We need our own magnetic gripper for steel sheet, switched by compressed air. It's for the press-loading cells that we build: the blanks are punched full of holes, so suction cups keep losing them. Count on 1,200 a year. The cells run three shifts in oil and dirt, at 5 to 70 °C. Price it in the middle of the market. Nobody buys it for its looks, but one that dies early costs us a service trip.

One gripper has to carry 13 kg level under its face, three times safe, on 3 mm mild steel, which means about 400 N to tear the sheet off. Tilted or upright it should carry 5 kg dry and half of that oiled, just as safely. If air or power fails, the sheet stays on. A gripper that has let go must also stay that way without air. After release no more than 1 N of pull may be left, or light blanks won't drop. It should switch within 0.3 s and do so five million times. Shop air is anything from 3 to 6 bar, and we proof test at 9.

The grippers sit in rows at 90 mm centres both ways, sensor cable included. From the sheet to the end of the hose fittings there's 110 mm, and a complete gripper may weigh 1.1 kg. Our holders screw into a G1/4 thread in the middle of the back. Our brackets use M4 screws on any of the four sides, in a pattern 15 mm across and 60 mm along the gripper. Hoses are 6 mm, on G1/8 fittings. The cell must see both "gripped" and "released" on its 24 V inputs, through a four-pole M8 plug. Those inputs are the only electricity that the gripper gets.

The designer's answer:

**What the sheet asks for**

Level carrying needs 13 × 9.81 × 3 = 383 N, so 400 N of pull is right. An upright sheet needs 5 × 9.81 × 3 = 147 N of grip along the face when dry, and 74 N oiled. With friction of 0.4 dry and 0.2 oiled, 400 N gives 160 N and 80 N.

**1. Move a permanent magnet, with air both ways.** A coil would need power that the gripper doesn't get. A spring that grips would switch a released gripper back on when the air fails, and a spring that releases would drop the sheet. So air drives the magnet to the front wall to grip and draws it back 25 mm to release. A 5/2 double-solenoid valve on the robot stays where it is in a stop.

**2. Put the magnet on the piston.** A separate rod cylinder behind the magnet needs 45 mm for head, stroke and wall. It then needs about 62 mm for its own stroke, piston, rod seal and cover. With 15 mm fittings that makes 122 mm, against 110 allowed. With the magnet on the piston, one stroke serves both: 80.8 mm from tread to rear face, and 95.8 mm with fittings.

**3. Make it 70 mm square, with a 52 mm bore.** Beside the cable, the 90 mm spacing would allow a body of about 83 mm. At the same length that weighs 0.94 × (83/70)² = 1.3 kg, which is too much. Tube and plates are aluminium: about 0.57 kg, where steel would be 1.7 kg and would also short-circuit the magnet. In a 70 mm body, a bore 2 mm larger would push the cover seals into the sensor slots. Their grooves end at a radius of 29 mm, and the slot floors lie at 29.8 mm.

**4. Four poles, close to the sheet.** Four neodymium quadrants, 45 mm across and 12 mm thick, stand with alternating poles on a 6 mm steel yoke. Four poles keep the field shallow: strong at the face, weak 27 mm behind it. In the grip position, wall, clearance and tread put 1.6 + 0.2 + 0.3 = 2.1 mm between magnet and sheet. I estimate 400 N on 3 mm steel and 0.5 N after release. Both are to be tested first. At 70 °C the magnets lose about 6% of their flux, which leaves 400 × 0.94² = 353 N. So before production starts, the head must be made stronger than in the model that follows, for 400 / 0.94² = 453 N at 20 °C. That costs weight, and length that must go into the front plate ahead of its M4 threads, so that the brackets' 60 mm pattern stays.

**5. A front wall of 1.6 mm.** Every release puts up to 6 bar on it.
- As a disc clamped at 38 mm diameter it sees 0.75 × 0.6 × 19² / 1.6² = 63 MPa. The rim gives a little, so I reckon with 67 MPa.
- With 61 MPa endurance and 310 MPa tensile strength, Goodman's rule gives a factor of 1.5.
- At 1.2 mm the stress would be 113 MPa, and the wall would crack.
- From 38 mm outward the wall thickens at 10°, and the magnets are bevelled to suit. A flat 1.6 mm wall across the whole 47.3 mm pocket would see 98 MPa and have no margin.

**6. Enough air force to let go.** The bore has 2,124 mm², which gives 637 N at 3 bar. Release needs about 510 N with the tread pressed flat, seal friction included, and about 591 N with the stronger head at 5 °C. A notch under the front stop lets air reach the whole piston. Without it, air would act only inside the damper's contact circle, 47.6 mm across, with 534 N.

**7. Metal stops, softened by rubber.** The magnets are brittle and must never hit the wall. The piston's rim lands on the front plate's spigot and leaves 0.2 mm, set by a shim between piston and yoke. With 1,274 N of air and about 465 N of magnet pull on 155 mm², the rim sees about 11 MPa at most, or 12 MPa with the stronger head. A rubber ring stands 0.2 mm proud inside the rim. A second one on the rear plate takes the return, with metal 0.3 mm behind it. Throttle holes of 1.5 mm in both ports should give 0.2 s a stroke.

**8. Stay released without air.** The yoke shields the main magnet's back, so a ring magnet in the piston faces a steel keeper in the rear plate. I estimate 29 N, against 3 N for the 0.31 kg pack. The ring rests on a ledge over 0.5 mm of flexible polyurethane, with its rim dry, because the aluminium grows 0.05 mm around it at 70 °C.

**9. Guide the overhanging head.** Two PTFE bands, one on each side of the seal, span 10.7 mm. With 0.04 mm of play the sleeve's nose, 24 mm ahead, moves 0.11 mm, or 0.24 mm at the bore's H8 limit. It has 0.4 mm a side in the pocket, and its nose is tapered in case the bands wear.

**10. Air and sensing.** Both ports are in the rear face, so a bracket can take any side. The sensor and its cable then go on another one. Release air runs forward through a corner of the tube. A two-point sensor in a T-slot reads the ring magnet and reports both ends. Its cable reaches 41.75 mm from the axis.

**11. A rubber tread for grip along the face.** Twenty grooved pads of 60 Shore A NBR surround the boss. The ring snaps on and can be changed on the robot.

**How the pieces are made, at 1,200 a year**
- Profile tube: extruded 6063, because slots, screw holes and air channel come with the section. Then bored, honed and hard anodised.
- Front plate: 6061 bar, turned from both ends, then milled and drilled. Cup and plate are one piece, so no joint lies near the thin wall.
- Rear plate: 6061, milled from both sides.
- Piston, yoke and brass sleeve: turned. The yoke's bonding face is ground.
- Friction ring: compression moulded in a simple tool.
- Dampers: die cut. Keeper: laser cut.
- Bought: magnets, shim, bands, O-rings, screws, dowels, plug, fittings, sensor and labels.

**Assembly and service**
1. Bond the unmagnetised segments to the yoke, slide the sleeve on, cure, magnetise, and measure the height.
2. Bed the ring magnet and front damper in the piston. Pick the shim and screw the head on through the magnets' eye. Fit seal and bands.
3. Press a dowel into each plate and seal the plug into the front one. Bond keeper and damper into the rear plate and fit its cover seal.
4. Stand the front plate on its face, lay in its greased O-rings and add the tube. The off-centre dowels allow one position only.
5. Push the pack in from the rear, lay in the last passage ring, and fit the rear plate.
6. Tighten four M4 × 60 screws to 2.5 N·m, about 3,100 N each. Proof pressure asks 0.9 × 2,642 mm² / 4 = 594 N of each.
7. Fit the fittings, proof and leak test, then add ring, sensor and labels.

For new seals, undo the four screws and draw the pack out to the rear.

**Check against the brief**
- 13 kg level: 400 N would give a factor of 3.1, but 353 N at 70 °C only 2.8: missed when hot. To be tested.
- 5 kg upright, 2.5 kg oiled: factors of 3.3 when upright, by friction alone. At the worst tilt, dry, the sheet's weight also pulls it off the face and leaves 3.0, or 2.7 at 70 °C: missed when hot. To be tested.
- Sheet stays on without air or power: met, since the sheet's own attraction, 353 N even at 70 °C, holds the magnet forward against the pack's 3 N.
- Stays released without air: to be tested, with hard knocks.
- Leftover pull under 1 N: 0.5 N estimated, or 0.5 × 453 / 400 = 0.57 N with the stronger head. To be tested.
- 0.3 s: 0.2 s estimated, but not shown for release at 3 bar. With the stronger head at 5 °C, the grip side must first vent through its throttle to (637 − 591) / 2,124 = 0.02 MPa, or 0.2 bar. That time is to be worked out, then tested. If it's too long, the throttles must be wider.
- Five million cycles: the wall has its factor of 1.5. Seals, bands and dampers are to be tested.
- 3 to 6 bar: release has 25% in hand at 3 bar by estimate, but with the stronger head at 5 °C, where the magnets have 1.8% more flux, 637 / (465 × 453 / 400 × 1.018² + 45) = 1.08, so 8%. To be tested, also with the blank lying on a steel die, which adds pull. How much is to be worked out first; if 3 bar falls short, the valve needs a pressure booster ahead of it, set to 6 bar at most.
- 9 bar proof: about 100 MPa in the wall, well below the yield of 276 MPa. To be tested on every unit.
- 5 to 70 °C: missed, as the pull is too low when hot. With the stronger head to be tested, above all the pull at 70 °C, and the release at 5 °C with 3 bar.
- Oil and dirt: seals and tread are NBR, which stands mineral oil, and O-rings close the housing. Wear and swelling over three shifts are to be tested in the cells' own oil.
- 90 mm spacing: met, 76.75 mm with cable.
- 110 mm length: 95.8 mm with the 400 N head, which leaves 14.2 mm for the stronger one. To be checked once that is sized.
- 1.1 kg: 0.94 kg by estimate with the 400 N head, which leaves 0.16 kg for the stronger one. To be checked once that is sized.
- Threads, hoses and plug: met, with holders up to 26 mm across, since the grip fitting begins 13.25 mm from the axis.
- "Gripped" and "released" signals: to be tested at both ends of the stroke.
- Price: not costed. Quotes for 1,200 a year must be set against the market's prices before release.

Weak spots that could drop a sheet: holes under the face cost pull, which also falls to about 220 N on 1 mm sheet, where a second sheet may also cling. Each 0.1 mm of paint or dirt costs about 20 N. So before a cell starts, each blank needs enough grippers to hold it three times safe, level and tilted, by the pull and slip force measured on it, with dirt and 70 °C counted in. The cell also needs a double-sheet sensor that keeps the robot over the stack while two sheets hang.

A weak spot that stays open: under full pull the tread can press flat, so the aluminium boss may touch the sheet and take load off the rubber. If the slip force then falls short, dry or oiled, the hollow behind the tread must shrink to stiffen it.

design.py (build123d, millimetres) builds the pieces and their assembly, and ends with product, the parts list, where each made piece names the folder of its shop programs. Its other words: bodies: what moves as one, the first standing still; joins: how the copies of a body hold; joints: a tree, each at 0 in the pose drawn; flexible: thin and springy; stops: copies that meet at the end of a range; cables: drawn only; order: each copy with the way it comes from, and how far; show: about six seconds of the product at work; stands: false if it is held, hung or bolted down; mounted: what a wall, door or bench holds; bends: pressed aside as the other moves; part_of: the larger machine; carries: the load of its use; yearly: how many are made in a year; spec: the ratings, loads, sizes and flows of such a product; turn: leaves its place by turning; drives: what moves each axis; tools: tool points with their payload.

FILE: design.py
"""Pneumatically switched permanent-magnet gripper for steel sheet.

A rodless double-acting piston carries a four-pole magnet. Air behind it drives the magnet
up to the thin front wall (grip); air in front of it draws the magnet back (release).
Every round piece has its axis along z, which points from the contact face to the rear.
"""
import math

from build123d import *


# End plates
WIDTH = 70
CORNER = 5.5
PLATE = 14.5
EDGE = 0.5
LEAD = 0.3  # lead-in on spigots, pockets and dowel holes
RAMP_ANGLE = 15  # of lead-ins that must not lock
SPIGOT_H = 2  # the front plate's; its end is the front stop
SPIGOT_RAMP = 0.6  # length of its lead-ins, outside and inside
SPIGOT_PLAY = 0.08  # on the diameter, before anodising
REAR_SPIGOT = (52.6, 1.2)  # centres the rear plate in the bore's lead-in, with 0.1 a side

# Side mounting threads, a pattern of 15 x 60 on each side
MOUNT_PITCH = 15
MOUNT_INSET = 6
MOUNT_THREAD = 6.5  # full thread

# Threads as (major diameter, pitch, tap drill, countersink)
M4 = (4, 0.7, 3.3, 4.8)  # to ISO 261
M5 = (5, 0.8, 4.2, 5.8)
G18 = (9.728, 0.907, 8.8, 10.2)  # G1/8 to ISO 228
G14 = (13.157, 1.337, 11.8, 13.8)  # G1/4 to ISO 228
TAP_LEAD = 2.5  # pitches that the tap goes past the full thread
RUN_OUT = 1.6  # pitches of plain hole under a blind thread
POINT = 118  # drill point

# Contact cup
BOSS_D = 52
BOSS_H = 8.5
WALL = 1.6  # pressure wall and magnetic gap: 0 to 67 MPa at each 6 bar release, 1.5 times safe in fatigue
HAUNCH_D = 38  # from here out the wall thickens toward its rim
HAUNCH_ANGLE = 10
POCKET_D = 47.3
POCKET_R = 2
CATCH_D = 50.4  # groove for the friction ring's bead
CATCH_W = 2.5

# Profile tube
TUBE_W = 69
TUBE_L = 43
TUBE_R = 9
LINE_PITCH = 50
LINE_W = 1.5
LINE_DEPTH = 0.4
SLOT_PITCH = 11
SLOT_SHIFT = 1.8
SLOT_OPEN = 5.6
SLOT_DEPTH = 4.7
SLOT_W = 6.8  # T-slot for cylinder sensors
SLOT_LIP = 1.2
SLOT_R = 0.4
BORE = 52  # honed to Ra 0.2; H8 after hard anodising
BORE_LEADS = (0.5, 2)  # lengths of the lead-ins, front and rear; the rear mouth is 0.9 wider than the piston's seal
BORE_LEAD_ANGLE = 20  # to ISO 3601-2

# Tie screws and dowels
TIE_PITCH = 56
TIE_L = 60
TIE_HOLE = 4.5
TIE_CHANNEL = 5  # extruded, with room for the die's scatter
TIE_SEAT_D = 8
TIE_SEAT_H = 6
TIE_THREAD = 8.8  # full thread
DOWEL_AT = (-25, -21)  # on no mirror line, so tube and plates go together one way only
DOWEL_D = 4  # too thick to enter the air channel
DOWEL_L = 8
DOWEL_PRESS = 3.98  # reamed, in the plates
DOWEL_SLIP = 4.3  # in the tube: lines the air passage up, and lets the plates be squared on a table
DOWEL_PILOT = 3.8
DOWEL_DEPTH = 4.5
REAM_ROOM = 0.6

# Air: both ports are in the rear face; release air runs forward through a corner of the tube
GRIP_AT = (19.5, 0)
RELEASE_AT = (27.5, 17.5)
CHANNEL_AT = (27.5, 19.5)
PASSAGE = 3.3
PORT_THREAD = 8.5  # full thread, to ISO 1179-1
THROTTLE = 1.5  # in each port's floor: 0.2 s a stroke, and a landing under 0.25 m/s even after venting
THROTTLES = ((16.5, 0), CHANNEL_AT)
CROSS_INSET = 5  # cross hole, from the front plate's joint face
PLUG_L = 5
PLUG_SINK = 0.1
PLUG_THREAD = 6.3
VENT_W = 4  # leads release air past the sleeve and under the front stop, to the whole piston
VENT_REACH = 25.6
VENT_DEPTH = 7
HOLDER_THREAD = 12.5  # full thread for the robot's holder, to ISO 1179-1

# Metric O-rings, NBR 70, as (bore, cord), and their grooves as (width, depth)
COVER_RING = (53, 1.5)
COVER_GROOVE = (2, 1.2)  # in the plates; 20% squeeze
COVER_ROOT = 54  # the groove's inner wall: 2% of stretch keeps the ring on it
PASSAGE_RING = (3.5, 1.5)
PASSAGE_SEAT = (6.5, 1.2)  # 20% squeeze
PISTON_RING = (47, 2.5)
PISTON_GROOVE = (3.2, 2.2)  # 12% squeeze, as it moves

# Piston
STROKE = 25
PISTON_D = 51.6
PISTON_L = 14.5
END_LANDS = (2.6, 1.1)  # before the front band and behind the rear one
STOP_RIM = 1  # round the front damper; it lands on the front plate's spigot with 12 MPa at most
NECK_D = 40
PILOT_D = 16
PILOT_H = 2.2
PILOT_PLAY = 0.05
BAND_W = 2.5  # groove of a guide band
BAND_ROOT = 48.86
BAND_T = 1.55
SIDE_PLAY = 0.1  # of bands and dampers in their grooves
YOKE_SCREW_L = 12
YOKE_THREAD = 8.5  # full thread
SHIM = (17, 24)  # DIN 988, between piston and yoke
SHIM_T = 0.5  # picked to set the magnet's gap
SHIM_RANGE = 0.3  # each way

# Magnet head: 400 N on 3 mm mild steel, 0.5 N when withdrawn
MAGNET_D = 45
MAGNET_H = 12
MAGNET_EYE = 9  # passes the head of the yoke screw
BEVEL_ANGLE = 15  # of the magnets' face over the wall's haunch
POLES = 4
POLE_GAP = 0.4
MAGNET_GAP = 0.2  # to the wall with the piston's rim on its stop, at any pressure; shimmed within 0.05
YOKE_H = 6
YOKE_RIM = 2  # the sleeve stops on it
YOKE_RIM_D = 46.2
YOKE_HOLE = 5.5
SLEEVE_WALL = 0.7
SLEEVE_L = 14.5  # ends behind the magnets' face, clear of the pocket's corner
SLEEVE_RAMPS = (1.5, 1)  # lengths of the taper on its nose and of the lead-in in its rear end
GLUE = 0.05  # bond line

# Dampers, NBR sheet of 80 Shore A; metal stops back both
DAMPER_T = 1.5
DAMPER_PROUD = 0.2  # the front one, over the piston's rim: 250 N press it flush, and it is squeezed no further
REAR_DAMPER = (19, 30)
DAMPER_SLIT = 3  # vents the room inside the rear damper
SEAT_PLAY = 0.4  # round the keeper and the rear damper
REAR_ROOM = 0.3  # what the rear damper may give before the piston meets the rear plate's boss

# The piston's ring magnet works the sensor, and keeps the released position without air: 29 N against the pack's 3 N
LATCH = (36, 44)  # of the ring magnet and its keeper
LATCH_H = 4
LATCH_PLAY = 0.2
LATCH_SINK = 0.2
LATCH_BED = (42, 0.5)  # step under the ring magnet: its flexible bond line lets the warm piston grow under the brittle ring
KEEPER_T = 1.21

# Friction ring
RING_D = 69
RING_FOOT_D = 69.6
RING_PROUD = 0.3
RING_STRETCH = 0.8  # its bore and bead are moulded so much under the boss
PADS = 20
PAD_TURN = -3
PAD_GAP = 1.7
PAD_INNER = 26.6
PAD_R = 3
TREAD = 0.8
VEE_DEPTH = 0.4
VEE_AT = 30
VEE_W = 1.3
VEE_ANGLE = 32
VEE_R = 1.2
RING_HOLLOW = (57.5, 64, 4.5)  # groove in the back, which lets the tread give

LABEL = (12, 14)
LABEL_AT = (-13.5, 44)
FILM = 0.1
FITTING_D = 12.5
FITTING_H = 15
SENSOR = (5.2, 4.4, 20)
CLAMP_D = 6.5  # across its wings
TONGUE = (1.2, 6)  # the sensor's foot under its clamp
SENSOR_INSET = 8  # puts its Hall elements 20 and 32 behind the tube's front end
PIVOT = (2.4, 2.6)  # of the clamp in the sensor's foot: diameter, and distance from the tip
FITTING_THREAD = 5.5
HOSE_D = 6
CABLE_D = 2.5
CABLE_ROOM = (2.2, 5.5)  # off the rear plate, at its edge and beside it
PLUG_D = 9
PLUG_AT = (14, 112)

# Stations along the axis, from the contact face
TUBE_AT = BOSS_H + PLATE
REAR_AT = TUBE_AT + TUBE_L
LENGTH = REAR_AT + PLATE
MAGNET_AT = WALL + MAGNET_GAP + STROKE
YOKE_AT = MAGNET_AT + MAGNET_H + GLUE
SHIM_AT = YOKE_AT + YOKE_H
PISTON_AT = SHIM_AT + SHIM_T
SHOULDER_AT = TUBE_AT + SPIGOT_H + STROKE
PISTON_END = SHOULDER_AT + PISTON_L
CROSS_AT = TUBE_AT - CROSS_INSET

# Sizes that follow from those
SPIGOT_D = BORE - SPIGOT_PLAY
BEAD_AT = BOSS_H - CATCH_W + SIDE_PLAY
HAUNCH_TOP = WALL + (POCKET_D - HAUNCH_D) / 2 * math.tan(math.radians(HAUNCH_ANGLE))
NECK = SHOULDER_AT - PISTON_AT
SEAL_ROOT = BORE - 2 * PISTON_GROOVE[1]
BAND_MIDS = (NECK + END_LANDS[0] + BAND_W / 2, NECK + PISTON_L - END_LANDS[1] - BAND_W / 2)
SEAL_MID = sum(BAND_MIDS) / 2
PISTON_GROOVES = [  # root diameter, middle, width
    (BAND_ROOT, BAND_MIDS[0], BAND_W),
    (SEAL_ROOT, SEAL_MID, PISTON_GROOVE[0]),
    (BAND_ROOT, BAND_MIDS[1], BAND_W),
]
DAMPER_GROOVE = (NECK_D, PISTON_D - 2 * STOP_RIM)
DAMPER_SEAT = DAMPER_T - DAMPER_PROUD
FRONT_DAMPER = (DAMPER_GROOVE[0] + 2 * SIDE_PLAY, DAMPER_GROOVE[1] - 2 * SIDE_PLAY)
LATCH_SEAT = (LATCH[1] + LATCH_PLAY, LATCH_H + LATCH_SINK)
LATCH_AT = PISTON_END - LATCH_SEAT[1]
REAR_STOP_AT = LATCH_AT - LATCH_BED[1]
HOLDER_BOSS = (REAR_DAMPER[0] - SEAT_PLAY, REAR_AT - REAR_STOP_AT - REAR_ROOM)
DAMPER_BOSS = (REAR_DAMPER[1] + SEAT_PLAY, REAR_AT - REAR_STOP_AT - DAMPER_T)
KEEPER_SEAT = LATCH[1] + SEAT_PLAY
YOKE_SEAT = PILOT_H - (SHIM_T - SHIM_RANGE) + SIDE_PLAY
SLEEVE_BORE = MAGNET_D + 2 * GLUE
SLEEVE_D = SLEEVE_BORE + 2 * SLEEVE_WALL
COVER_SEAT = (COVER_ROOT, COVER_ROOT + 2 * COVER_GROOVE[0])
CROSS_L = WIDTH / 2 - math.sqrt((POCKET_D / 2) ** 2 - (CHANNEL_AT[1] + PASSAGE / 2) ** 2) + 1
FEED_DEPTH = CROSS_INSET + PASSAGE / 2
VENT_ANGLE = math.degrees(math.asin(CHANNEL_AT[1] / (POCKET_D / 2)))
VENT_CUTS = ((-VENT_DEPTH, VENT_REACH), (LEAD, BORE / 2 + VENT_W / 2))  # floor from the joint face, reach
TIES = [(sx * TIE_PITCH / 2, sy * TIE_PITCH / 2) for sx, sy in ((1, 1), (-1, 1), (-1, -1), (1, -1))]
SLOTS = (SLOT_SHIFT - SLOT_PITCH / 2, SLOT_SHIFT + SLOT_PITCH / 2)
SIDES = (0, 90, 180, 270)
ON_BASE = (Align.CENTER, Align.CENTER, Align.MIN)
HANGING = (Align.CENTER, Align.CENTER, Align.MAX)


def tap_depth(thread, full):
    """How far the tap's tip goes, for that length of full thread."""
    return round(full + TAP_LEAD * thread[1], 1)


def drill_depth(thread, full):
    """Full-diameter depth of the tap drill under a blind thread."""
    return round(tap_depth(thread, full) + RUN_OUT * thread[1], 1)


def flare(length, angle=RAMP_ANGLE):
    """What a lead-in of that length takes off the radius."""
    return length * math.tan(math.radians(angle))


def point_length(d, angle=POINT):
    return d / 2 / math.tan(math.radians(angle / 2))


def turned(points):
    """A solid of revolution about z through (radius, z) points."""
    with BuildPart() as body:
        with BuildSketch(Plane.XZ):
            with BuildLine():
                Polyline(*points, close=True)
            make_face()
        revolve(axis=Axis.Z)
    return body.part


def stepped_hole(d, depth, core, core_depth, mouth, flat=False):
    """A countersunk blind hole from z = 0 down, which ends in its pilot drill."""
    tip = core_depth + (0 if flat else point_length(core))
    return turned([(0, 0), (mouth / 2, 0), (d / 2, (d - mouth) / 2), (d / 2, -depth), (core / 2, -depth), (core / 2, -core_depth), (0, -tip)])


def tapped_hole(thread, full, flat=False):
    return stepped_hole(thread[0], tap_depth(thread, full), thread[2], drill_depth(thread, full), thread[3], flat)


def dowel_hole():
    return stepped_hole(DOWEL_PRESS, DOWEL_DEPTH, DOWEL_PILOT, DOWEL_DEPTH + REAM_ROOM, DOWEL_D + 2 * LEAD)


def recess(d, depth):
    """A flat-bottomed seat from z = 0 down, with a lead-in."""
    return turned([(0, 0), (d / 2 + LEAD, 0), (d / 2, -LEAD), (d / 2, -depth), (0, -depth)])


def face_groove(sizes, depth):
    """A ring groove between two diameters, from z = 0 down."""
    return turned([(sizes[0] / 2, 0), (sizes[1] / 2, 0), (sizes[1] / 2, -depth), (sizes[0] / 2, -depth)])


def drilled_hole(d, depth, lead=0):
    mouth = [(d / 2 + lead, 0), (d / 2, -lead)] if lead else [(d / 2, 0)]
    return turned([(0, 0), *mouth, (d / 2, -depth), (0, -depth - point_length(d))])


def side_places(z):
    """Mouths of a plate's eight mounting threads, each with its z pointing outward."""
    return [Rot(0, 0, side) * Location((WIDTH / 2, way * MOUNT_PITCH / 2, z), (0, 90, 0)) for side in SIDES for way in (-1, 1)]


CROSS_PLACE = Location((WIDTH / 2, CHANNEL_AT[1], CROSS_AT), (0, 90, 0))


def plate_blank():
    with BuildPart() as plate:
        with BuildSketch() as outline:
            Rectangle(WIDTH, WIDTH)
            chamfer(outline.vertices(), CORNER)
        extrude(amount=PLATE)
        chamfer(plate.edges().filter_by(Plane.XY), EDGE)
    return plate.part


def make_front_plate():
    """End plate and contact cup in one; the contact face is z = 0."""
    blank, mount, tie, dowel = plate_blank(), tapped_hole(M4, MOUNT_THREAD), tapped_hole(M4, TIE_THREAD), dowel_hole()
    feed, cross = drilled_hole(PASSAGE, FEED_DEPTH), stepped_hole(M4[0], PLUG_THREAD, PASSAGE, CROSS_L, M4[3])
    top, ramp, groove = TUBE_AT + SPIGOT_H, flare(SPIGOT_RAMP), face_groove(COVER_SEAT, COVER_GROOVE[1])
    spigot = turned([(0, TUBE_AT), (SPIGOT_D / 2, TUBE_AT), (SPIGOT_D / 2, top - SPIGOT_RAMP), (SPIGOT_D / 2 - ramp, top), (0, top)])
    pocket = turned([(0, WALL), (HAUNCH_D / 2, WALL), (POCKET_D / 2, HAUNCH_TOP), (POCKET_D / 2, top - SPIGOT_RAMP), (POCKET_D / 2 + ramp, top), (0, top)])
    with BuildPart() as plate:
        with Locations((0, 0, BOSS_H)):
            add(blank)
        Cylinder(BOSS_D / 2, BOSS_H - CATCH_W, align=ON_BASE)
        Cylinder(CATCH_D / 2, BOSS_H, align=ON_BASE)
        chamfer(plate.edges().group_by(Axis.Z)[0], LEAD)
        # Spigot, magnet pocket and the groove of the cover seal
        add(spigot)
        add(pocket, mode=Mode.SUBTRACT)
        fillet(plate.edges().filter_by_position(Axis.Z, HAUNCH_TOP - 0.1, HAUNCH_TOP + 0.1).filter_by(GeomType.CIRCLE), POCKET_R)
        with Locations((0, 0, TUBE_AT)):
            add(groove, mode=Mode.SUBTRACT)
        with Locations(*side_places(BOSS_H + MOUNT_INSET)):
            add(mount, mode=Mode.SUBTRACT)
        # Tie threads, dowel hole and release passage
        with Locations(*[(*at, TUBE_AT) for at in TIES]):
            add(tie, mode=Mode.SUBTRACT)
        with Locations((*DOWEL_AT, TUBE_AT)):
            add(dowel, mode=Mode.SUBTRACT)
        with Locations((*CHANNEL_AT, TUBE_AT)):
            add(feed, mode=Mode.SUBTRACT)
            Cylinder(PASSAGE_SEAT[0] / 2, PASSAGE_SEAT[1], align=HANGING, mode=Mode.SUBTRACT)
        with Locations(CROSS_PLACE):
            add(cross, mode=Mode.SUBTRACT)
        # Vent: a flute in the pocket's wall at the cross hole, and a notch through the spigot
        for z, reach in VENT_CUTS:
            with BuildSketch(Plane.XY.offset(TUBE_AT + z)):
                with PolarLocations(reach - VENT_W, 1, VENT_ANGLE):
                    SlotOverall(2 * VENT_W, VENT_W)
            extrude(amount=SPIGOT_H - z, mode=Mode.SUBTRACT)
    return plate.part


def make_rear_plate():
    """End plate with the ports and the holder's thread; the joint face is z = 0."""
    blank, mount, dowel = plate_blank(), tapped_hole(M4, MOUNT_THREAD), dowel_hole()
    port, holder = tapped_hole(G18, PORT_THREAD, flat=True), tapped_hole(G14, HOLDER_THREAD, flat=True)
    groove = face_groove(COVER_SEAT, COVER_GROOVE[1])
    with BuildPart() as plate:
        add(blank)
        with Locations(*side_places(PLATE - MOUNT_INSET)):
            add(mount, mode=Mode.SUBTRACT)
        # Spigot round the keeper; a stepped boss carries the damper and gives the holder's thread its depth
        Cylinder(REAR_SPIGOT[0] / 2, REAR_SPIGOT[1], align=HANGING)
        chamfer(plate.edges().group_by(Axis.Z)[0], LEAD)
        Cylinder(KEEPER_SEAT / 2, REAR_SPIGOT[1], align=HANGING, mode=Mode.SUBTRACT)
        for d, height in (DAMPER_BOSS, HOLDER_BOSS):
            Cylinder(d / 2, height, align=HANGING)
        chamfer(plate.edges().group_by(Axis.Z)[0], LEAD)
        with Locations(Location((0, 0, 0), (180, 0, 0))):
            add(groove, mode=Mode.SUBTRACT)
        with Locations(Location((*DOWEL_AT, 0), (180, 0, 0))):
            add(dowel, mode=Mode.SUBTRACT)
        # Screw seats, G1/8 ports with their throttles, and the G1/4 holder thread
        with Locations(*[(*at, PLATE) for at in TIES]):
            CounterBoreHole(TIE_HOLE / 2, TIE_SEAT_D / 2, TIE_SEAT_H)
        with Locations((*GRIP_AT, PLATE), (*RELEASE_AT, PLATE)):
            add(port, mode=Mode.SUBTRACT)
        with Locations(*THROTTLES):
            Hole(THROTTLE / 2)
        with Locations((0, 0, PLATE)):
            add(holder, mode=Mode.SUBTRACT)
    return plate.part


def tube_section(bore):
    """The extruded section: two sensor slots and two fine grooves a side, tie holes and the release channel."""
    face = TUBE_W / 2
    with BuildSketch() as side:
        with Locations(*[(x, face) for x in SLOTS]):
            Rectangle(SLOT_OPEN, 2 * SLOT_DEPTH)
        with Locations(*[(x, face - (SLOT_DEPTH + SLOT_LIP) / 2) for x in SLOTS]):
            RectangleRounded(SLOT_W, SLOT_DEPTH - SLOT_LIP, SLOT_R)
        line_r = (LINE_W ** 2 / 4 + LINE_DEPTH ** 2) / (2 * LINE_DEPTH)
        with Locations(*[(way * LINE_PITCH / 2, face + line_r - LINE_DEPTH) for way in (-1, 1)]):
            Circle(line_r)
    with BuildSketch() as section:
        RectangleRounded(TUBE_W, TUBE_W, TUBE_R)
        with PolarLocations(0, len(SIDES)):
            add(side.sketch, mode=Mode.SUBTRACT)
        lips = [v for v in section.vertices() if math.isclose(max(abs(v.X), abs(v.Y)), face) and min(abs(v.X), abs(v.Y)) < SLOT_PITCH]
        fillet(lips, SLOT_R)
        Circle(bore / 2, mode=Mode.SUBTRACT)
        with Locations(*TIES):
            Circle(TIE_CHANNEL / 2, mode=Mode.SUBTRACT)
        with Locations(CHANNEL_AT):
            Circle(PASSAGE / 2, mode=Mode.SUBTRACT)
    return section.sketch


def make_profile_tube():
    section, dowel = tube_section(BORE), drilled_hole(DOWEL_SLIP, DOWEL_DEPTH, LEAD)
    with BuildPart() as tube:
        extrude(section, amount=TUBE_L)
        # Lead-in and dowel hole at each end, and the seat of the passage ring at the rear
        for z, turn, lead in zip((0, TUBE_L), (180, 0), BORE_LEADS):
            with Locations(Location((0, 0, z), (turn, 0, 0))):
                Cone(BORE / 2, BORE / 2 + flare(lead, BORE_LEAD_ANGLE), lead, align=HANGING, mode=Mode.SUBTRACT)
            with Locations(Location((*DOWEL_AT, z), (turn, 0, 0))):
                add(dowel, mode=Mode.SUBTRACT)
        with Locations((*CHANNEL_AT, TUBE_L)):
            Cylinder(PASSAGE_SEAT[0] / 2, PASSAGE_SEAT[1], align=HANGING, mode=Mode.SUBTRACT)
    return tube.part


def tread_pad():
    """One pad on the +x axis, rounded toward the disc and crossed by a V groove; it hangs from z = 0."""
    half, reach = math.pi / PADS, RING_D / 2 + 1
    heel, toe = (x * math.tan(half) - PAD_GAP / 2 / math.cos(half) for x in (PAD_INNER, reach))
    rise, thick = toe * math.tan(math.radians(VEE_ANGLE)), VEE_W / math.cos(math.radians(VEE_ANGLE))
    vee = [(VEE_AT + rise, -toe), (VEE_AT, 0), (VEE_AT + rise, toe)]
    with BuildPart() as pad:
        with BuildSketch() as outline:
            with BuildLine():
                Polyline((PAD_INNER, -heel), (reach, -toe), (reach, toe), (PAD_INNER, heel), close=True)
            make_face()
            fillet(outline.vertices().group_by(Axis.X)[0], PAD_R)
            Circle(RING_D / 2, mode=Mode.INTERSECT)
        extrude(amount=-TREAD)
        with BuildSketch(Plane.XY.offset(-TREAD)) as groove:
            with BuildLine():
                Polyline(*[(x + thick / 2, y) for x, y in vee], *[(x - thick / 2, y) for x, y in vee[::-1]], close=True)
            make_face()
            fillet(groove.vertices().group_by(Axis.Y)[1], VEE_R)
        extrude(amount=VEE_DEPTH, mode=Mode.SUBTRACT)
    return pad.part


def make_friction_ring():
    """NBR, 60 Shore A; z = 0 is the contact face, and the tread stands a little proud of it."""
    floor, inner, bead = TREAD - RING_PROUD, (BOSS_D - RING_STRETCH) / 2, (CATCH_D - RING_STRETCH) / 2
    small, large, deep = RING_HOLLOW
    pad = tread_pad()
    body = turned([(inner, floor), (RING_D / 2, floor), (RING_FOOT_D / 2, BOSS_H), (inner, BOSS_H), (bead, BEAD_AT + CATCH_W / 2), (bead, BEAD_AT), (inner, BEAD_AT)])
    with BuildPart() as ring:
        add(body)
        with BuildSketch(Plane.XZ):
            with Locations(((small + large) / 4, BOSS_H)):
                SlotOverall(2 * deep, (large - small) / 2, rotation=90)
        revolve(axis=Axis.Z, mode=Mode.SUBTRACT)
        with Locations((0, 0, floor)):
            with PolarLocations(0, PADS):
                add(pad)
    return ring.part


def piston_outline():
    """(radius, z) from the pilot's face to the rear face, without the grooves."""
    pilot, neck, outer, end = (PILOT_D - PILOT_PLAY) / 2, NECK_D / 2, PISTON_D / 2, NECK + PISTON_L
    return [(pilot - LEAD, -PILOT_H), (pilot, LEAD - PILOT_H), (pilot, 0), (neck - EDGE, 0), (neck, EDGE), (neck, NECK),
            (outer, NECK), (outer, end - LEAD), (outer - LEAD, end)]


def make_piston():
    """The yoke's seat is z = 0. The screw's hole is blind, so no air crosses the piston"""
    end = NECK + PISTON_L
    body, thread = turned([(0, -PILOT_H), *piston_outline(), (0, end)]), tapped_hole(M5, YOKE_THREAD)
    seat, groove = recess(*LATCH_SEAT), face_groove(DAMPER_GROOVE, DAMPER_SEAT)
    with BuildPart() as piston:
        add(body)
        with BuildSketch(Plane.XZ):
            for root, middle, width in PISTON_GROOVES:
                with Locations((root / 2, middle)):
                    Rectangle((BORE - root) / 2, width, align=(Align.MIN, Align.CENTER))
        revolve(axis=Axis.Z, mode=Mode.SUBTRACT)
        with Locations(Location((0, 0, NECK), (180, 0, 0))):
            add(groove, mode=Mode.SUBTRACT)
        with Locations(Location((0, 0, -PILOT_H), (180, 0, 0))):
            add(thread, mode=Mode.SUBTRACT)
        with Locations((0, 0, end)):
            add(seat, mode=Mode.SUBTRACT)
        with Locations((0, 0, end - LATCH_SEAT[1])):
            Cylinder(LATCH_BED[0] / 2, LATCH_BED[1], align=HANGING, mode=Mode.SUBTRACT)
    return piston.part


def make_yoke():
    """Closes the flux behind the magnets; their bonding face is z = 0"""
    seat = recess(PILOT_D, YOKE_SEAT)
    with BuildPart() as yoke:
        Cylinder(MAGNET_D / 2, YOKE_H, align=ON_BASE)
        with Locations((0, 0, YOKE_H)):
            Cylinder(YOKE_RIM_D / 2, YOKE_RIM, align=HANGING)
        rims = yoke.edges().filter_by(GeomType.CIRCLE).group_by(Axis.Z)
        chamfer(rims[0] + rims[-1], LEAD)
        with Locations((0, 0, YOKE_H)):
            add(seat, mode=Mode.SUBTRACT)
        with Locations(Location((0, 0, 0), (180, 0, 0))):
            CounterSinkHole(YOKE_HOLE / 2, YOKE_HOLE / 2 + LEAD, YOKE_H, 90)
    return yoke.part


def make_magnet_sleeve():
    """Bonded round the magnets and the yoke. It clears the greased pocket by 0.4; if the bands wear, its tapered nose leads it in"""
    (nose, lead), inner, outer = SLEEVE_RAMPS, SLEEVE_BORE / 2, SLEEVE_D / 2
    return turned([(inner, 0), (outer - flare(nose), 0), (outer, nose), (outer, SLEEVE_L), (inner + flare(lead), SLEEVE_L), (inner, SLEEVE_L - lead)])


def flat_ring(sizes, thickness, slit=0):
    with BuildPart() as ring:
        with BuildSketch():
            Circle(sizes[1] / 2)
            Circle(sizes[0] / 2, mode=Mode.SUBTRACT)
            if slit:
                Rectangle(sizes[1], slit, align=(Align.MIN, Align.CENTER), mode=Mode.SUBTRACT)
        extrude(amount=thickness)
    return ring.part


def make_front_damper():
    return flat_ring(FRONT_DAMPER, DAMPER_T)


def make_rear_damper():
    return flat_ring(REAR_DAMPER, DAMPER_T, DAMPER_SLIT)


def make_keeper():
    return flat_ring(LATCH, KEEPER_T)


# Bought parts


def make_magnet_segment():
    """Its face is z = 0, bevelled toward the rim"""
    eye, flat, outer = MAGNET_EYE / 2, HAUNCH_D / 2, MAGNET_D / 2
    ring = turned([(eye + LEAD, 0), (flat, 0), (outer, flare(outer - flat, BEVEL_ANGLE)), (outer, MAGNET_H - LEAD), (outer - LEAD, MAGNET_H), (eye, MAGNET_H), (eye, LEAD)])
    with BuildPart() as magnet:
        add(ring)
        with Locations((POLE_GAP / 2, POLE_GAP / 2)):
            Box(MAGNET_D, MAGNET_D, MAGNET_H, align=Align.MIN, mode=Mode.INTERSECT)
    return magnet.part


def make_latch_magnet():
    with BuildPart() as magnet:
        Cylinder(LATCH[1] / 2, LATCH_H, align=ON_BASE)
        Hole(LATCH[0] / 2)
        chamfer(magnet.edges().filter_by(GeomType.CIRCLE), LEAD)
    return magnet.part


def make_shim():
    return flat_ring(SHIM, SHIM_T)


def make_guide_band():
    return flat_ring((BAND_ROOT, BAND_ROOT + 2 * BAND_T), BAND_W - SIDE_PLAY, slit=1.5)


def o_ring(bore, cord):
    with BuildPart() as ring:
        Torus((bore + cord) / 2, cord / 2)
    return ring.part


def make_piston_seal():
    return o_ring(SEAL_ROOT, PISTON_RING[1])  # as stretched into its groove


def make_cover_seal():
    return o_ring(COVER_ROOT, COVER_RING[1])  # as stretched into its groove


def make_passage_seal():
    return o_ring(*PASSAGE_RING)


def socket_screw(profile, key, top, depth):
    body = turned(profile)
    with BuildPart() as screw:
        add(body)
        with BuildSketch(Plane.XY.offset(top)):
            RegularPolygon(key / 2, 6, major_radius=False)
        extrude(amount=-depth, mode=Mode.SUBTRACT)
    return screw.part


def make_tie_screw():
    return socket_screw([(0, -TIE_L), (1.55, -TIE_L), (2, 0.45 - TIE_L), (2, 0), (3.5, 0), (3.5, 3.6), (3.15, 4), (0, 4)], 3, 4, 2.2)


def make_yoke_screw():
    return socket_screw([(0, -YOKE_SCREW_L), (1.9, -YOKE_SCREW_L), (2.5, 0.6 - YOKE_SCREW_L), (2.5, 0), (4.25, 0), (4.25, 4.5), (3.85, 5), (0, 5)], 4, 5, 2.75)


def make_passage_plug():
    return socket_screw([(0, -PLUG_L), (1.5, -PLUG_L), (2, 0.5 - PLUG_L), (2, 0), (0, 0)], 2, 0, 2)


def make_dowel():
    with BuildPart() as dowel:
        Cylinder(DOWEL_D / 2, DOWEL_L, align=ON_BASE)
        chamfer(dowel.edges().filter_by(GeomType.CIRCLE), LEAD)
    return dowel.part


def make_fitting():
    """Push-in fitting with a captive sealing ring, driven by a 4 mm key through its mouth"""
    with BuildPart() as fitting:
        Cylinder(FITTING_D / 2, FITTING_H - 3, align=ON_BASE)
        chamfer(fitting.edges().group_by(Axis.Z)[-1], 1)
        Cylinder(G18[0] / 2, FITTING_THREAD, align=HANGING)
        chamfer(fitting.edges().group_by(Axis.Z)[0], EDGE)
        Cylinder(4, FITTING_H, align=ON_BASE)
        with Locations((0, 0, FITTING_H)):
            Cylinder(5.5, 1.5, align=HANGING)
            Hole(HOSE_D / 2, FITTING_H)
        with BuildSketch():
            RegularPolygon(2, 6, major_radius=False)
        extrude(amount=-FITTING_THREAD, mode=Mode.SUBTRACT)
    return fitting.part


def make_sensor():
    """Drops into a slot from above; y = 0 lies on the slot's floor"""
    width, height, length = SENSOR
    on_floor = (Align.CENTER, Align.MIN, Align.MIN)
    with BuildPart() as sensor:
        with Locations((0, 0, TONGUE[1])):
            Box(width, height, length, align=on_floor)
        fillet(sensor.edges().filter_by(Axis.Z).group_by(Axis.Y)[-1], 0.8)
        Box(width, TONGUE[0], TONGUE[1], align=on_floor)
        with Locations(Location((0, TONGUE[0], PIVOT[1]), (-90, 0, 0))):
            Hole(PIVOT[0] / 2, TONGUE[0])
    return sensor.part


def make_sensor_clamp():
    wing, narrow = SLOT_DEPTH - SLOT_LIP - TONGUE[0], SENSOR[0] - 1
    with BuildPart() as clamp:
        with BuildSketch():
            Circle(CLAMP_D / 2)
            Rectangle(SLOT_W, narrow, mode=Mode.INTERSECT)
        extrude(amount=wing)
        chamfer(clamp.edges().group_by(Axis.Z)[0], SLOT_R)
        Cylinder((PIVOT[0] - PILOT_PLAY) / 2, TONGUE[0] - LEAD, align=HANGING)
        Cylinder(narrow / 2 - SIDE_PLAY, SLOT_DEPTH - TONGUE[0], align=ON_BASE)
        with BuildSketch(Plane.XY.offset(SLOT_DEPTH - TONGUE[0])):
            RegularPolygon(0.75, 6, major_radius=False)
        extrude(amount=-2, mode=Mode.SUBTRACT)
    return clamp.part


def make_sensor_plug():
    """M8 plug to IEC 61076-2-104, keyed by its four uneven pins; the cable enters at z = 0"""
    body = turned([(0, 0), (2, 0), (2.8, 7), (PLUG_D / 2, 9), (PLUG_D / 2, 22), (4, 22), (4, 30), (2.8, 30), (2.8, 24), (0, 24)])
    with BuildPart() as plug:
        add(body)
        with Locations((-1.7, -0.5, 24), (1.7, -0.5, 24), (-1.1, 1.45, 24), (1.1, 1.45, 24)):
            Cylinder(0.5, 5, align=ON_BASE)
    return plug.part


def make_label():
    with BuildPart() as label:
        with BuildSketch():
            RectangleRounded(*LABEL, 0.8)
        extrude(amount=FILM)
    return label.part


HEIGHT = WIDTH / 2
ON_AXIS = Location((0, 0, HEIGHT), (-90, 0, 0))


def at(station, xy=(0, 0)):
    return ON_AXIS * Pos(*xy, station)


def point(station, xy=(0, 0)):
    return [xy[0], station, HEIGHT - xy[1]]

SENSOR_XY = (TUBE_W / 2 - SLOT_DEPTH, -SLOTS[0])
SENSOR_AT = TUBE_AT + SENSOR_INSET
CLAMP_XY = (SENSOR_XY[0] + TONGUE[0], SENSOR_XY[1])
CLAMP_AT = SENSOR_AT + PIVOT[1]
LEAD_XY = (SENSOR_XY[0] + SENSOR[1] / 2, SENSOR_XY[1])
EDGE_XY, CLEAR_XY = ((WIDTH / 2 + room, SENSOR_XY[1]) for room in CABLE_ROOM)
LEAD_AT = SENSOR_AT + TONGUE[1] + SENSOR[2]

if __name__ == "__main__":
    segment, band, tie_screw, dowel = make_magnet_segment(), make_guide_band(), make_tie_screw(), make_dowel()
    cover_seal, passage_seal, fitting, label = make_cover_seal(), make_passage_seal(), make_fitting(), make_label()
    cover_mid, passage_mid = COVER_GROOVE[1] / 2, PASSAGE_SEAT[1] / 2
    assembly = Compound(children=[
        at(0) * make_front_plate(),  # Front plate-1
        at(TUBE_AT) * make_profile_tube(),  # Profile tube-1
        at(REAR_AT) * make_rear_plate(),  # Rear plate-1
        at(0) * Rot(0, 0, PAD_TURN) * make_friction_ring(),  # Friction ring-1
        at(PISTON_AT) * make_piston(),  # Piston-1
        at(SHIM_AT) * make_shim(),  # Shim-1
        at(YOKE_AT) * make_yoke(),  # Yoke-1
        at(YOKE_AT) * Rot(180, 0, 0) * make_yoke_screw(),  # Yoke screw-1
        *[at(MAGNET_AT) * Rot(0, 0, (k + 0.5) * 360 / POLES) * segment for k in range(POLES)],  # Magnet segment
        at(SHIM_AT - YOKE_RIM - SLEEVE_L) * make_magnet_sleeve(),  # Magnet sleeve-1
        at(LATCH_AT) * make_latch_magnet(),  # Latch magnet-1
        at(PISTON_AT + SEAL_MID) * make_piston_seal(),  # Piston seal-1
        *[at(PISTON_AT + mid - (BAND_W - SIDE_PLAY) / 2) * Rot(0, 0, 180 * k) * band for k, mid in enumerate(BAND_MIDS)],  # Guide band
        at(SHOULDER_AT - DAMPER_PROUD) * make_front_damper(),  # Front damper-1
        at(REAR_STOP_AT) * make_rear_damper(),  # Rear damper-1
        at(REAR_AT - KEEPER_T) * make_keeper(),  # Keeper-1
        *[at(station) * cover_seal for station in (TUBE_AT - cover_mid, REAR_AT + cover_mid)],  # Cover seal
        *[at(station - passage_mid, CHANNEL_AT) * passage_seal for station in (TUBE_AT, REAR_AT)],  # Passage seal
        *[at(station - DOWEL_L / 2, DOWEL_AT) * dowel for station in (TUBE_AT, REAR_AT)],  # Dowel
        *[at(LENGTH - TIE_SEAT_H, xy) * tie_screw for xy in TIES],  # Tie screw
        ON_AXIS * CROSS_PLACE * Pos(0, 0, -PLUG_SINK) * make_passage_plug(),  # Passage plug-1
        *[at(LENGTH, xy) * fitting for xy in (GRIP_AT, RELEASE_AT)],  # Fitting
        at(SENSOR_AT, SENSOR_XY) * Rot(0, 0, -90) * make_sensor(),  # Sensor-1
        at(CLAMP_AT, CLAMP_XY) * Rot(0, 90, 90) * make_sensor_clamp(),  # Sensor clamp-1
        Location((*PLUG_AT, PLUG_D / 2), (0, -90, 0)) * make_sensor_plug(),  # Sensor plug-1
        at(LABEL_AT[1], (-TUBE_W / 2, LABEL_AT[0])) * Rot(0, -90, 90) * label,  # Warning label-1
        at(LABEL_AT[1], (TUBE_W / 2, -LABEL_AT[0])) * Rot(0, 90, 90) * label,  # Type label-1
    ])

FRONT, REAR, RIGHT, LEFT = [0, -1, 0], [0, 1, 0], [1, 0, 0], [-1, 0, 0]
SEGMENTS = [f"Magnet segment-{k + 1}" for k in range(POLES)]
TIE_SCREWS = [f"Tie screw-{k + 1}" for k in range(len(TIES))]
PISTON_AREA = math.pi * BORE ** 2 / 4
LEAST_BAR, WORKING_BAR, MOST_BAR, PROOF_BAR = 3, 4, 6, 9
PULL = 400  # N, to tear a 3 mm mild steel sheet off
RELEASE_FORCE = 510  # N, the pull with the tread pressed flat, and the seal's friction
SIDE_FORCE = 160  # N, at which a dry sheet slips on the tread
# The sensor reads the direction of the ring magnet's field, from radial toward axial, which goes round as the piston passes.
# Gripped, front element: under 42 degrees. Full stroke gives 36 to 38, 1 mm short 44 to 46, and further back never less.
# Released, rear element: over 125 degrees. The rear stop gives 135 to 171, and past 5 mm of stroke never so much.
# These spreads cover every angle that the pack may have turned to.
SENSOR_UNIT = "programmable cylinder sensor for T-slot with quarter-turn clamp, two 3D Hall elements 12 apart, two switching points, PNP, 24 V 10 mA"
PAYLOAD_KG = 13  # a third of the pull on 3 mm mild steel: for a sheet that is carried level, under the face
UPRIGHT_KG = 5  # a tilted or upright sheet hangs by friction: a third of the slip force when dry, and half of that when oiled


def o_ring_name(ring):
    return f"ORING {ring[0]}x{ring[1]}"


product = {
    "name": "Pneumatically switched magnetic gripper, size 70",
    "yearly": 1200,
    "pieces": {
        "Front plate": {"folder": "front_plate", "material": "aluminium 6061-T6", "finish": "anodised aluminium"},
        "Profile tube": {"folder": "profile_tube", "material": "aluminium 6063-T6", "finish": "matt anodised aluminium"},
        "Rear plate": {"folder": "rear_plate", "material": "aluminium 6061-T6", "finish": "anodised aluminium"},
        "Friction ring": {"folder": "friction_ring", "material": "rubber NBR", "finish": "#243a94 rubber"},
        "Piston": {"folder": "piston", "material": "aluminium 6061-T6", "finish": "aluminium"},
        "Yoke": {"folder": "yoke", "material": "free-cutting steel 11SMnPb30", "finish": "zinc steel"},
        "Magnet sleeve": {"folder": "magnet_sleeve", "material": "brass C360", "finish": "brass"},
        "Front damper": {"folder": "front_damper", "material": "rubber NBR", "finish": "#c9962e rubber"},
        "Rear damper": {"folder": "rear_damper", "material": "rubber NBR", "finish": "#c9962e rubber"},
        "Keeper": {"folder": "keeper", "material": "mild steel S235", "finish": "zinc steel"},
        # The segments come ground to size and unmagnetised. The bonded head is magnetised in a four-pole fixture,
        # which clocks on the gaps between them, so that north and south stand to the face in turn.
        "Magnet segment": {"bought": f"neodymium magnet N50M, 90 degree ring segment {MAGNET_D} x {MAGNET_EYE} x {MAGNET_H}, axially oriented, nickel plated", "material": "neodymium", "finish": "nickel", "grams": 33},
        "Latch magnet": {"bought": f"neodymium ring magnet N35H {LATCH[1]} x {LATCH[0]} x {LATCH_H}, axially magnetised, nickel plated", "material": "neodymium", "finish": "nickel", "grams": 15},
        "Shim": {"bought": f"shim ring DIN 988 {SHIM[0]} x {SHIM[1]} x {SHIM_T}", "material": "spring steel", "finish": "steel", "grams": 0.9},
        "Guide band": {"bought": f"split piston guide ring, filled PTFE, {BORE} x {BAND_T} x {BAND_W}", "material": "PTFE", "finish": "#6b5338 plastic", "grams": 1.2, "flexible": True},
        "Piston seal": {"bought": o_ring_name(PISTON_RING), "material": "rubber NBR"},
        "Cover seal": {"bought": o_ring_name(COVER_RING), "material": "rubber NBR"},
        "Passage seal": {"bought": o_ring_name(PASSAGE_RING), "material": "rubber NBR"},
        "Tie screw": {"bought": f"ISO4762 M4x{TIE_L}"},
        "Yoke screw": {"bought": f"ISO4762 M5x{YOKE_SCREW_L}", "material": "stainless steel 304", "finish": "stainless steel"},
        "Passage plug": {"bought": f"ISO4026 M4x{PLUG_L}"},
        "Dowel": {"bought": f"ISO2338 {DOWEL_D}x{DOWEL_L}"},
        "Fitting": {"bought": "push-in fitting G1/8 for 6 mm hose, inner hexagon, with sealing ring, 10 bar", "material": "brass", "finish": "nickel", "grams": 10,
                    "threads": [{"male": True, "d": G18[0], "pitch": G18[1], "from": [0, 0, 0], "to": [0, 0, -FITTING_THREAD]}]},
        "Sensor": {"bought": SENSOR_UNIT, "material": "PA6", "finish": "black plastic", "grams": 3},
        "Sensor clamp": {"bought": SENSOR_UNIT, "material": "stainless steel 304", "finish": "stainless steel", "grams": 0.5},
        "Sensor plug": {"bought": "M8 plug, 4 poles, moulded on, 30 V 3 A", "material": "PA6", "finish": "black plastic", "grams": 6},
        "Warning label": {"bought": f"self-adhesive warning label {LABEL[0]} x {LABEL[1]}, oil-proof film", "material": "PET", "finish": "#e8e9e4 plastic", "grams": 0.03},
        "Type label": {"bought": f"self-adhesive type label {LABEL[0]} x {LABEL[1]}, oil-proof film", "material": "PET", "finish": "#e8e9e4 plastic", "grams": 0.03},
    },
    "bodies": {
        "housing": ["Profile tube-1", "Front plate-1", "Rear plate-1"],
        "magnet pack": ["Piston-1", "Shim-1", "Yoke-1", "Yoke screw-1", *SEGMENTS, "Magnet sleeve-1", "Latch magnet-1", "Piston seal-1", "Guide band-1", "Guide band-2", "Front damper-1"],
    },
    "joins": [
        ["Friction ring-1", "Front plate-1", "snap"],
        *[[segment_name, "Yoke-1", "glue"] for segment_name in SEGMENTS],
        ["Magnet sleeve-1", "Yoke-1", "glue"],
        # The ring magnet rests on the ledge, bedded in flexible two-part polyurethane of 80 to 90 Shore A; its rim stays dry
        ["Latch magnet-1", "Piston-1", "glue"],
        ["Keeper-1", "Rear plate-1", "glue"],
        ["Front damper-1", "Piston-1", "glue"],
        ["Rear damper-1", "Rear plate-1", "glue"],
        ["Dowel-1", "Front plate-1", "press"],
        ["Dowel-2", "Rear plate-1", "press"],
        # Thread sealant on the plug; removable thread locker on the screws
        ["Passage plug-1", "Front plate-1", "glue"],
        ["Yoke screw-1", "Piston-1", "glue"],
        *[[name, "Front plate-1", "glue"] for name in TIE_SCREWS],
        ["Sensor clamp-1", "Profile tube-1", "clamp"],
        ["Warning label-1", "Profile tube-1", "glue"],
        ["Type label-1", "Profile tube-1", "glue"],
    ],
    "joints": [{"name": "magnet", "type": "slide", "on": "housing", "moves": "magnet pack", "at": point(PISTON_AT + SEAL_MID), "axis": FRONT, "range": [0, STROKE]}],
    "stops": [
        {"joint": "magnet", "at": 0, "between": ["Piston-1", "Rear damper-1"]},
        {"joint": "magnet", "at": STROKE, "between": ["Piston-1", "Front plate-1"]},
    ],
    "bends": [["Front damper-1", "Front plate-1"]],
    # No brake: without air the sheet's attraction holds the front position, and the latch magnet the rear one.
    "drives": [{"joint": "magnet", "by": ["Profile tube-1", "Piston-1"], "rated": round(PISTON_AREA * WORKING_BAR / 10), "peak": round(PISTON_AREA * MOST_BAR / 10), "speed": 125, "brake": False}],
    "tools": [{"on": "Front plate-1", "at": point(0), "payload_kg": PAYLOAD_KG}],
    # Air: 3 to 6 bar from the robot's 5/2 double-solenoid valve. Fitting-1 grips, Fitting-2 releases.
    # A stop drops both solenoids: the valve and the magnet stay where they are, and the sheet stays on.
    # Supply: 24 V DC, 10 mA, from the robot's input module, for the sensor alone. One four-wire cable
    # to the M8 plug carries pin 1 +24 V, pin 3 0 V, pin 4 "gripped" and pin 2 "released" (PNP, 40 mA each).
    "cables": [{"d": CABLE_D, "finish": "black rubber", "through": [
        ["housing", point(LEAD_AT, LEAD_XY), REAR],
        ["housing", point(REAR_AT, EDGE_XY), [1, 1, 0]],
        ["housing", point(LENGTH, CLEAR_XY), REAR],
        ["housing", point(LENGTH + FITTING_H, (CLEAR_XY[0], RELEASE_AT[1])), [0, 0.5, -1]],
        ["housing", [*PLUG_AT, PLUG_D / 2], LEFT],
    ]}],
    "order": [
        # The head is bonded in a jig, cured and magnetised, and then its height is measured for the shim.
        {"group": "magnet head", "steps": [
            {"put": ["Yoke-1"]},
            *[{"put": [segment_name], "from": FRONT, "travel": 20} for segment_name in SEGMENTS],
            {"put": ["Magnet sleeve-1"], "from": FRONT, "travel": 25},
        ]},
        {"group": "pack", "steps": [
            {"put": ["Piston-1"]},
            {"put": ["Latch magnet-1"], "from": REAR, "travel": 15},
            {"put": ["Front damper-1"], "from": FRONT, "travel": 20},
            {"put": ["Shim-1"], "from": FRONT, "travel": 10},
            {"put": ["@magnet head"], "from": FRONT, "travel": 15},
            {"put": ["Yoke screw-1"], "from": FRONT, "travel": 30},
            {"put": ["Piston seal-1"], "from": REAR, "travel": 20},
            {"put": ["Guide band-1"], "from": FRONT, "travel": 40},
            {"put": ["Guide band-2"], "from": REAR, "travel": 15},
        ]},
        {"group": "rear cover", "steps": [
            {"put": ["Rear plate-1"]},
            {"put": ["Dowel-2"], "from": FRONT, "travel": 15},
            {"put": ["Keeper-1"], "from": FRONT, "travel": 15},
            {"put": ["Rear damper-1"], "from": FRONT, "travel": 15},
            {"put": ["Cover seal-2"], "from": FRONT, "travel": 15},
        ]},
        # The housing is stacked on its contact face, so the greased passage rings lie in seats that face up.
        {"put": ["Front plate-1"]},
        {"put": ["Dowel-1"], "from": REAR, "travel": 15},
        {"put": ["Passage plug-1"], "from": RIGHT, "travel": 15},
        {"put": ["Cover seal-1", "Passage seal-1"], "from": REAR, "travel": 15},
        {"put": ["Profile tube-1"], "from": REAR, "travel": 30},
        {"put": ["@pack"], "from": REAR, "travel": 55},
        {"put": ["Passage seal-2"], "from": REAR, "travel": 15},
        {"put": ["@rear cover"], "from": REAR, "travel": 30},
        {"put": TIE_SCREWS, "from": REAR, "travel": 75},
        {"put": ["Fitting-1", "Fitting-2"], "from": REAR, "travel": 20},
        {"put": ["Friction ring-1"], "from": FRONT, "travel": 20},
        {"put": ["Sensor-1"], "from": RIGHT, "travel": 15},
        {"put": ["Sensor clamp-1"], "turn": {"at": point(CLAMP_AT, CLAMP_XY), "axis": RIGHT, "angle": 90}, "from": RIGHT, "travel": 15},
        {"put": ["Sensor plug-1"], "from": [0, 0, 1], "travel": 20},
        {"put": ["Warning label-1"], "from": LEFT, "travel": 10},
        {"put": ["Type label-1"], "from": RIGHT, "travel": 10},
    ],
    "show": [
        {"move": {"magnet": STROKE}, "seconds": 1.0},
        {"move": {"magnet": STROKE}, "seconds": 1.0},
        {"move": {"magnet": 0}, "seconds": 1.0},
        {"move": {"magnet": 0}, "seconds": 0.6},
        {"move": {"magnet": STROKE}, "seconds": 0.6},
        {"move": {"magnet": STROKE}, "seconds": 1.0},
        {"move": {"magnet": 0}, "seconds": 0.8},
    ],
    "part_of": "sheet-handling robot",
    "stands": False,
    "mounted": ["Rear plate-1"],
    "carries": [
        {"on": ["Front plate-1"], "newtons": round(PAYLOAD_KG * 9.81), "way": FRONT},
        {"on": ["Front plate-1"], "newtons": round(UPRIGHT_KG * 9.81)},
    ],
    "spec": {
        "grams": 940,
        "size": [WIDTH, None, WIDTH],
        "celsius": [5, 70],
        "mates": [["Rear plate-1", "G1/4"], ["Rear plate-1", "G1/8"], ["Rear plate-1", "M4"], ["Front plate-1", "M4"]],
        "volts": 24,  # the sensor's; the gripper itself takes no current
        "loads": [
            *[{"in": name, "bar": PROOF_BAR} for name in ("Profile tube-1", "Front plate-1", "Rear plate-1")],
            {"on": "Front plate-1", "newtons": PULL, "way": FRONT, "at": point(TUBE_AT + SPIGOT_H, (0, SPIGOT_D / 2))},
            {"on": "Front plate-1", "newtons": SIDE_FORCE, "way": [0, 0, -1], "at": point(0, (0, -BOSS_D / 2))},
        ],
        "work": [{"drive": "magnet", "by": "fluid", "out": "magnet", "travel": STROKE, "newtons": RELEASE_FORCE, "rated": round(PISTON_AREA * LEAST_BAR / 10)}],
        "flows": [
            {"of": "air", "bar": MOST_BAR, "in": point(LENGTH + FITTING_H - 2, GRIP_AT), "out": point(LATCH_AT - STROKE / 2), "open": {"magnet": STROKE}, "bore": THROTTLE},
            {"of": "air", "bar": MOST_BAR, "in": point(LENGTH + FITTING_H - 2, RELEASE_AT), "out": point(BOSS_H), "open": {"magnet": 0}, "bore": THROTTLE},
            # The piston's seal keeps the two ports apart
            {"of": "air", "bar": MOST_BAR, "in": point(LENGTH + FITTING_H - 2, GRIP_AT), "out": point(LENGTH + FITTING_H - 2, RELEASE_AT), "shut": {"magnet": 0}},
        ],
    },
}
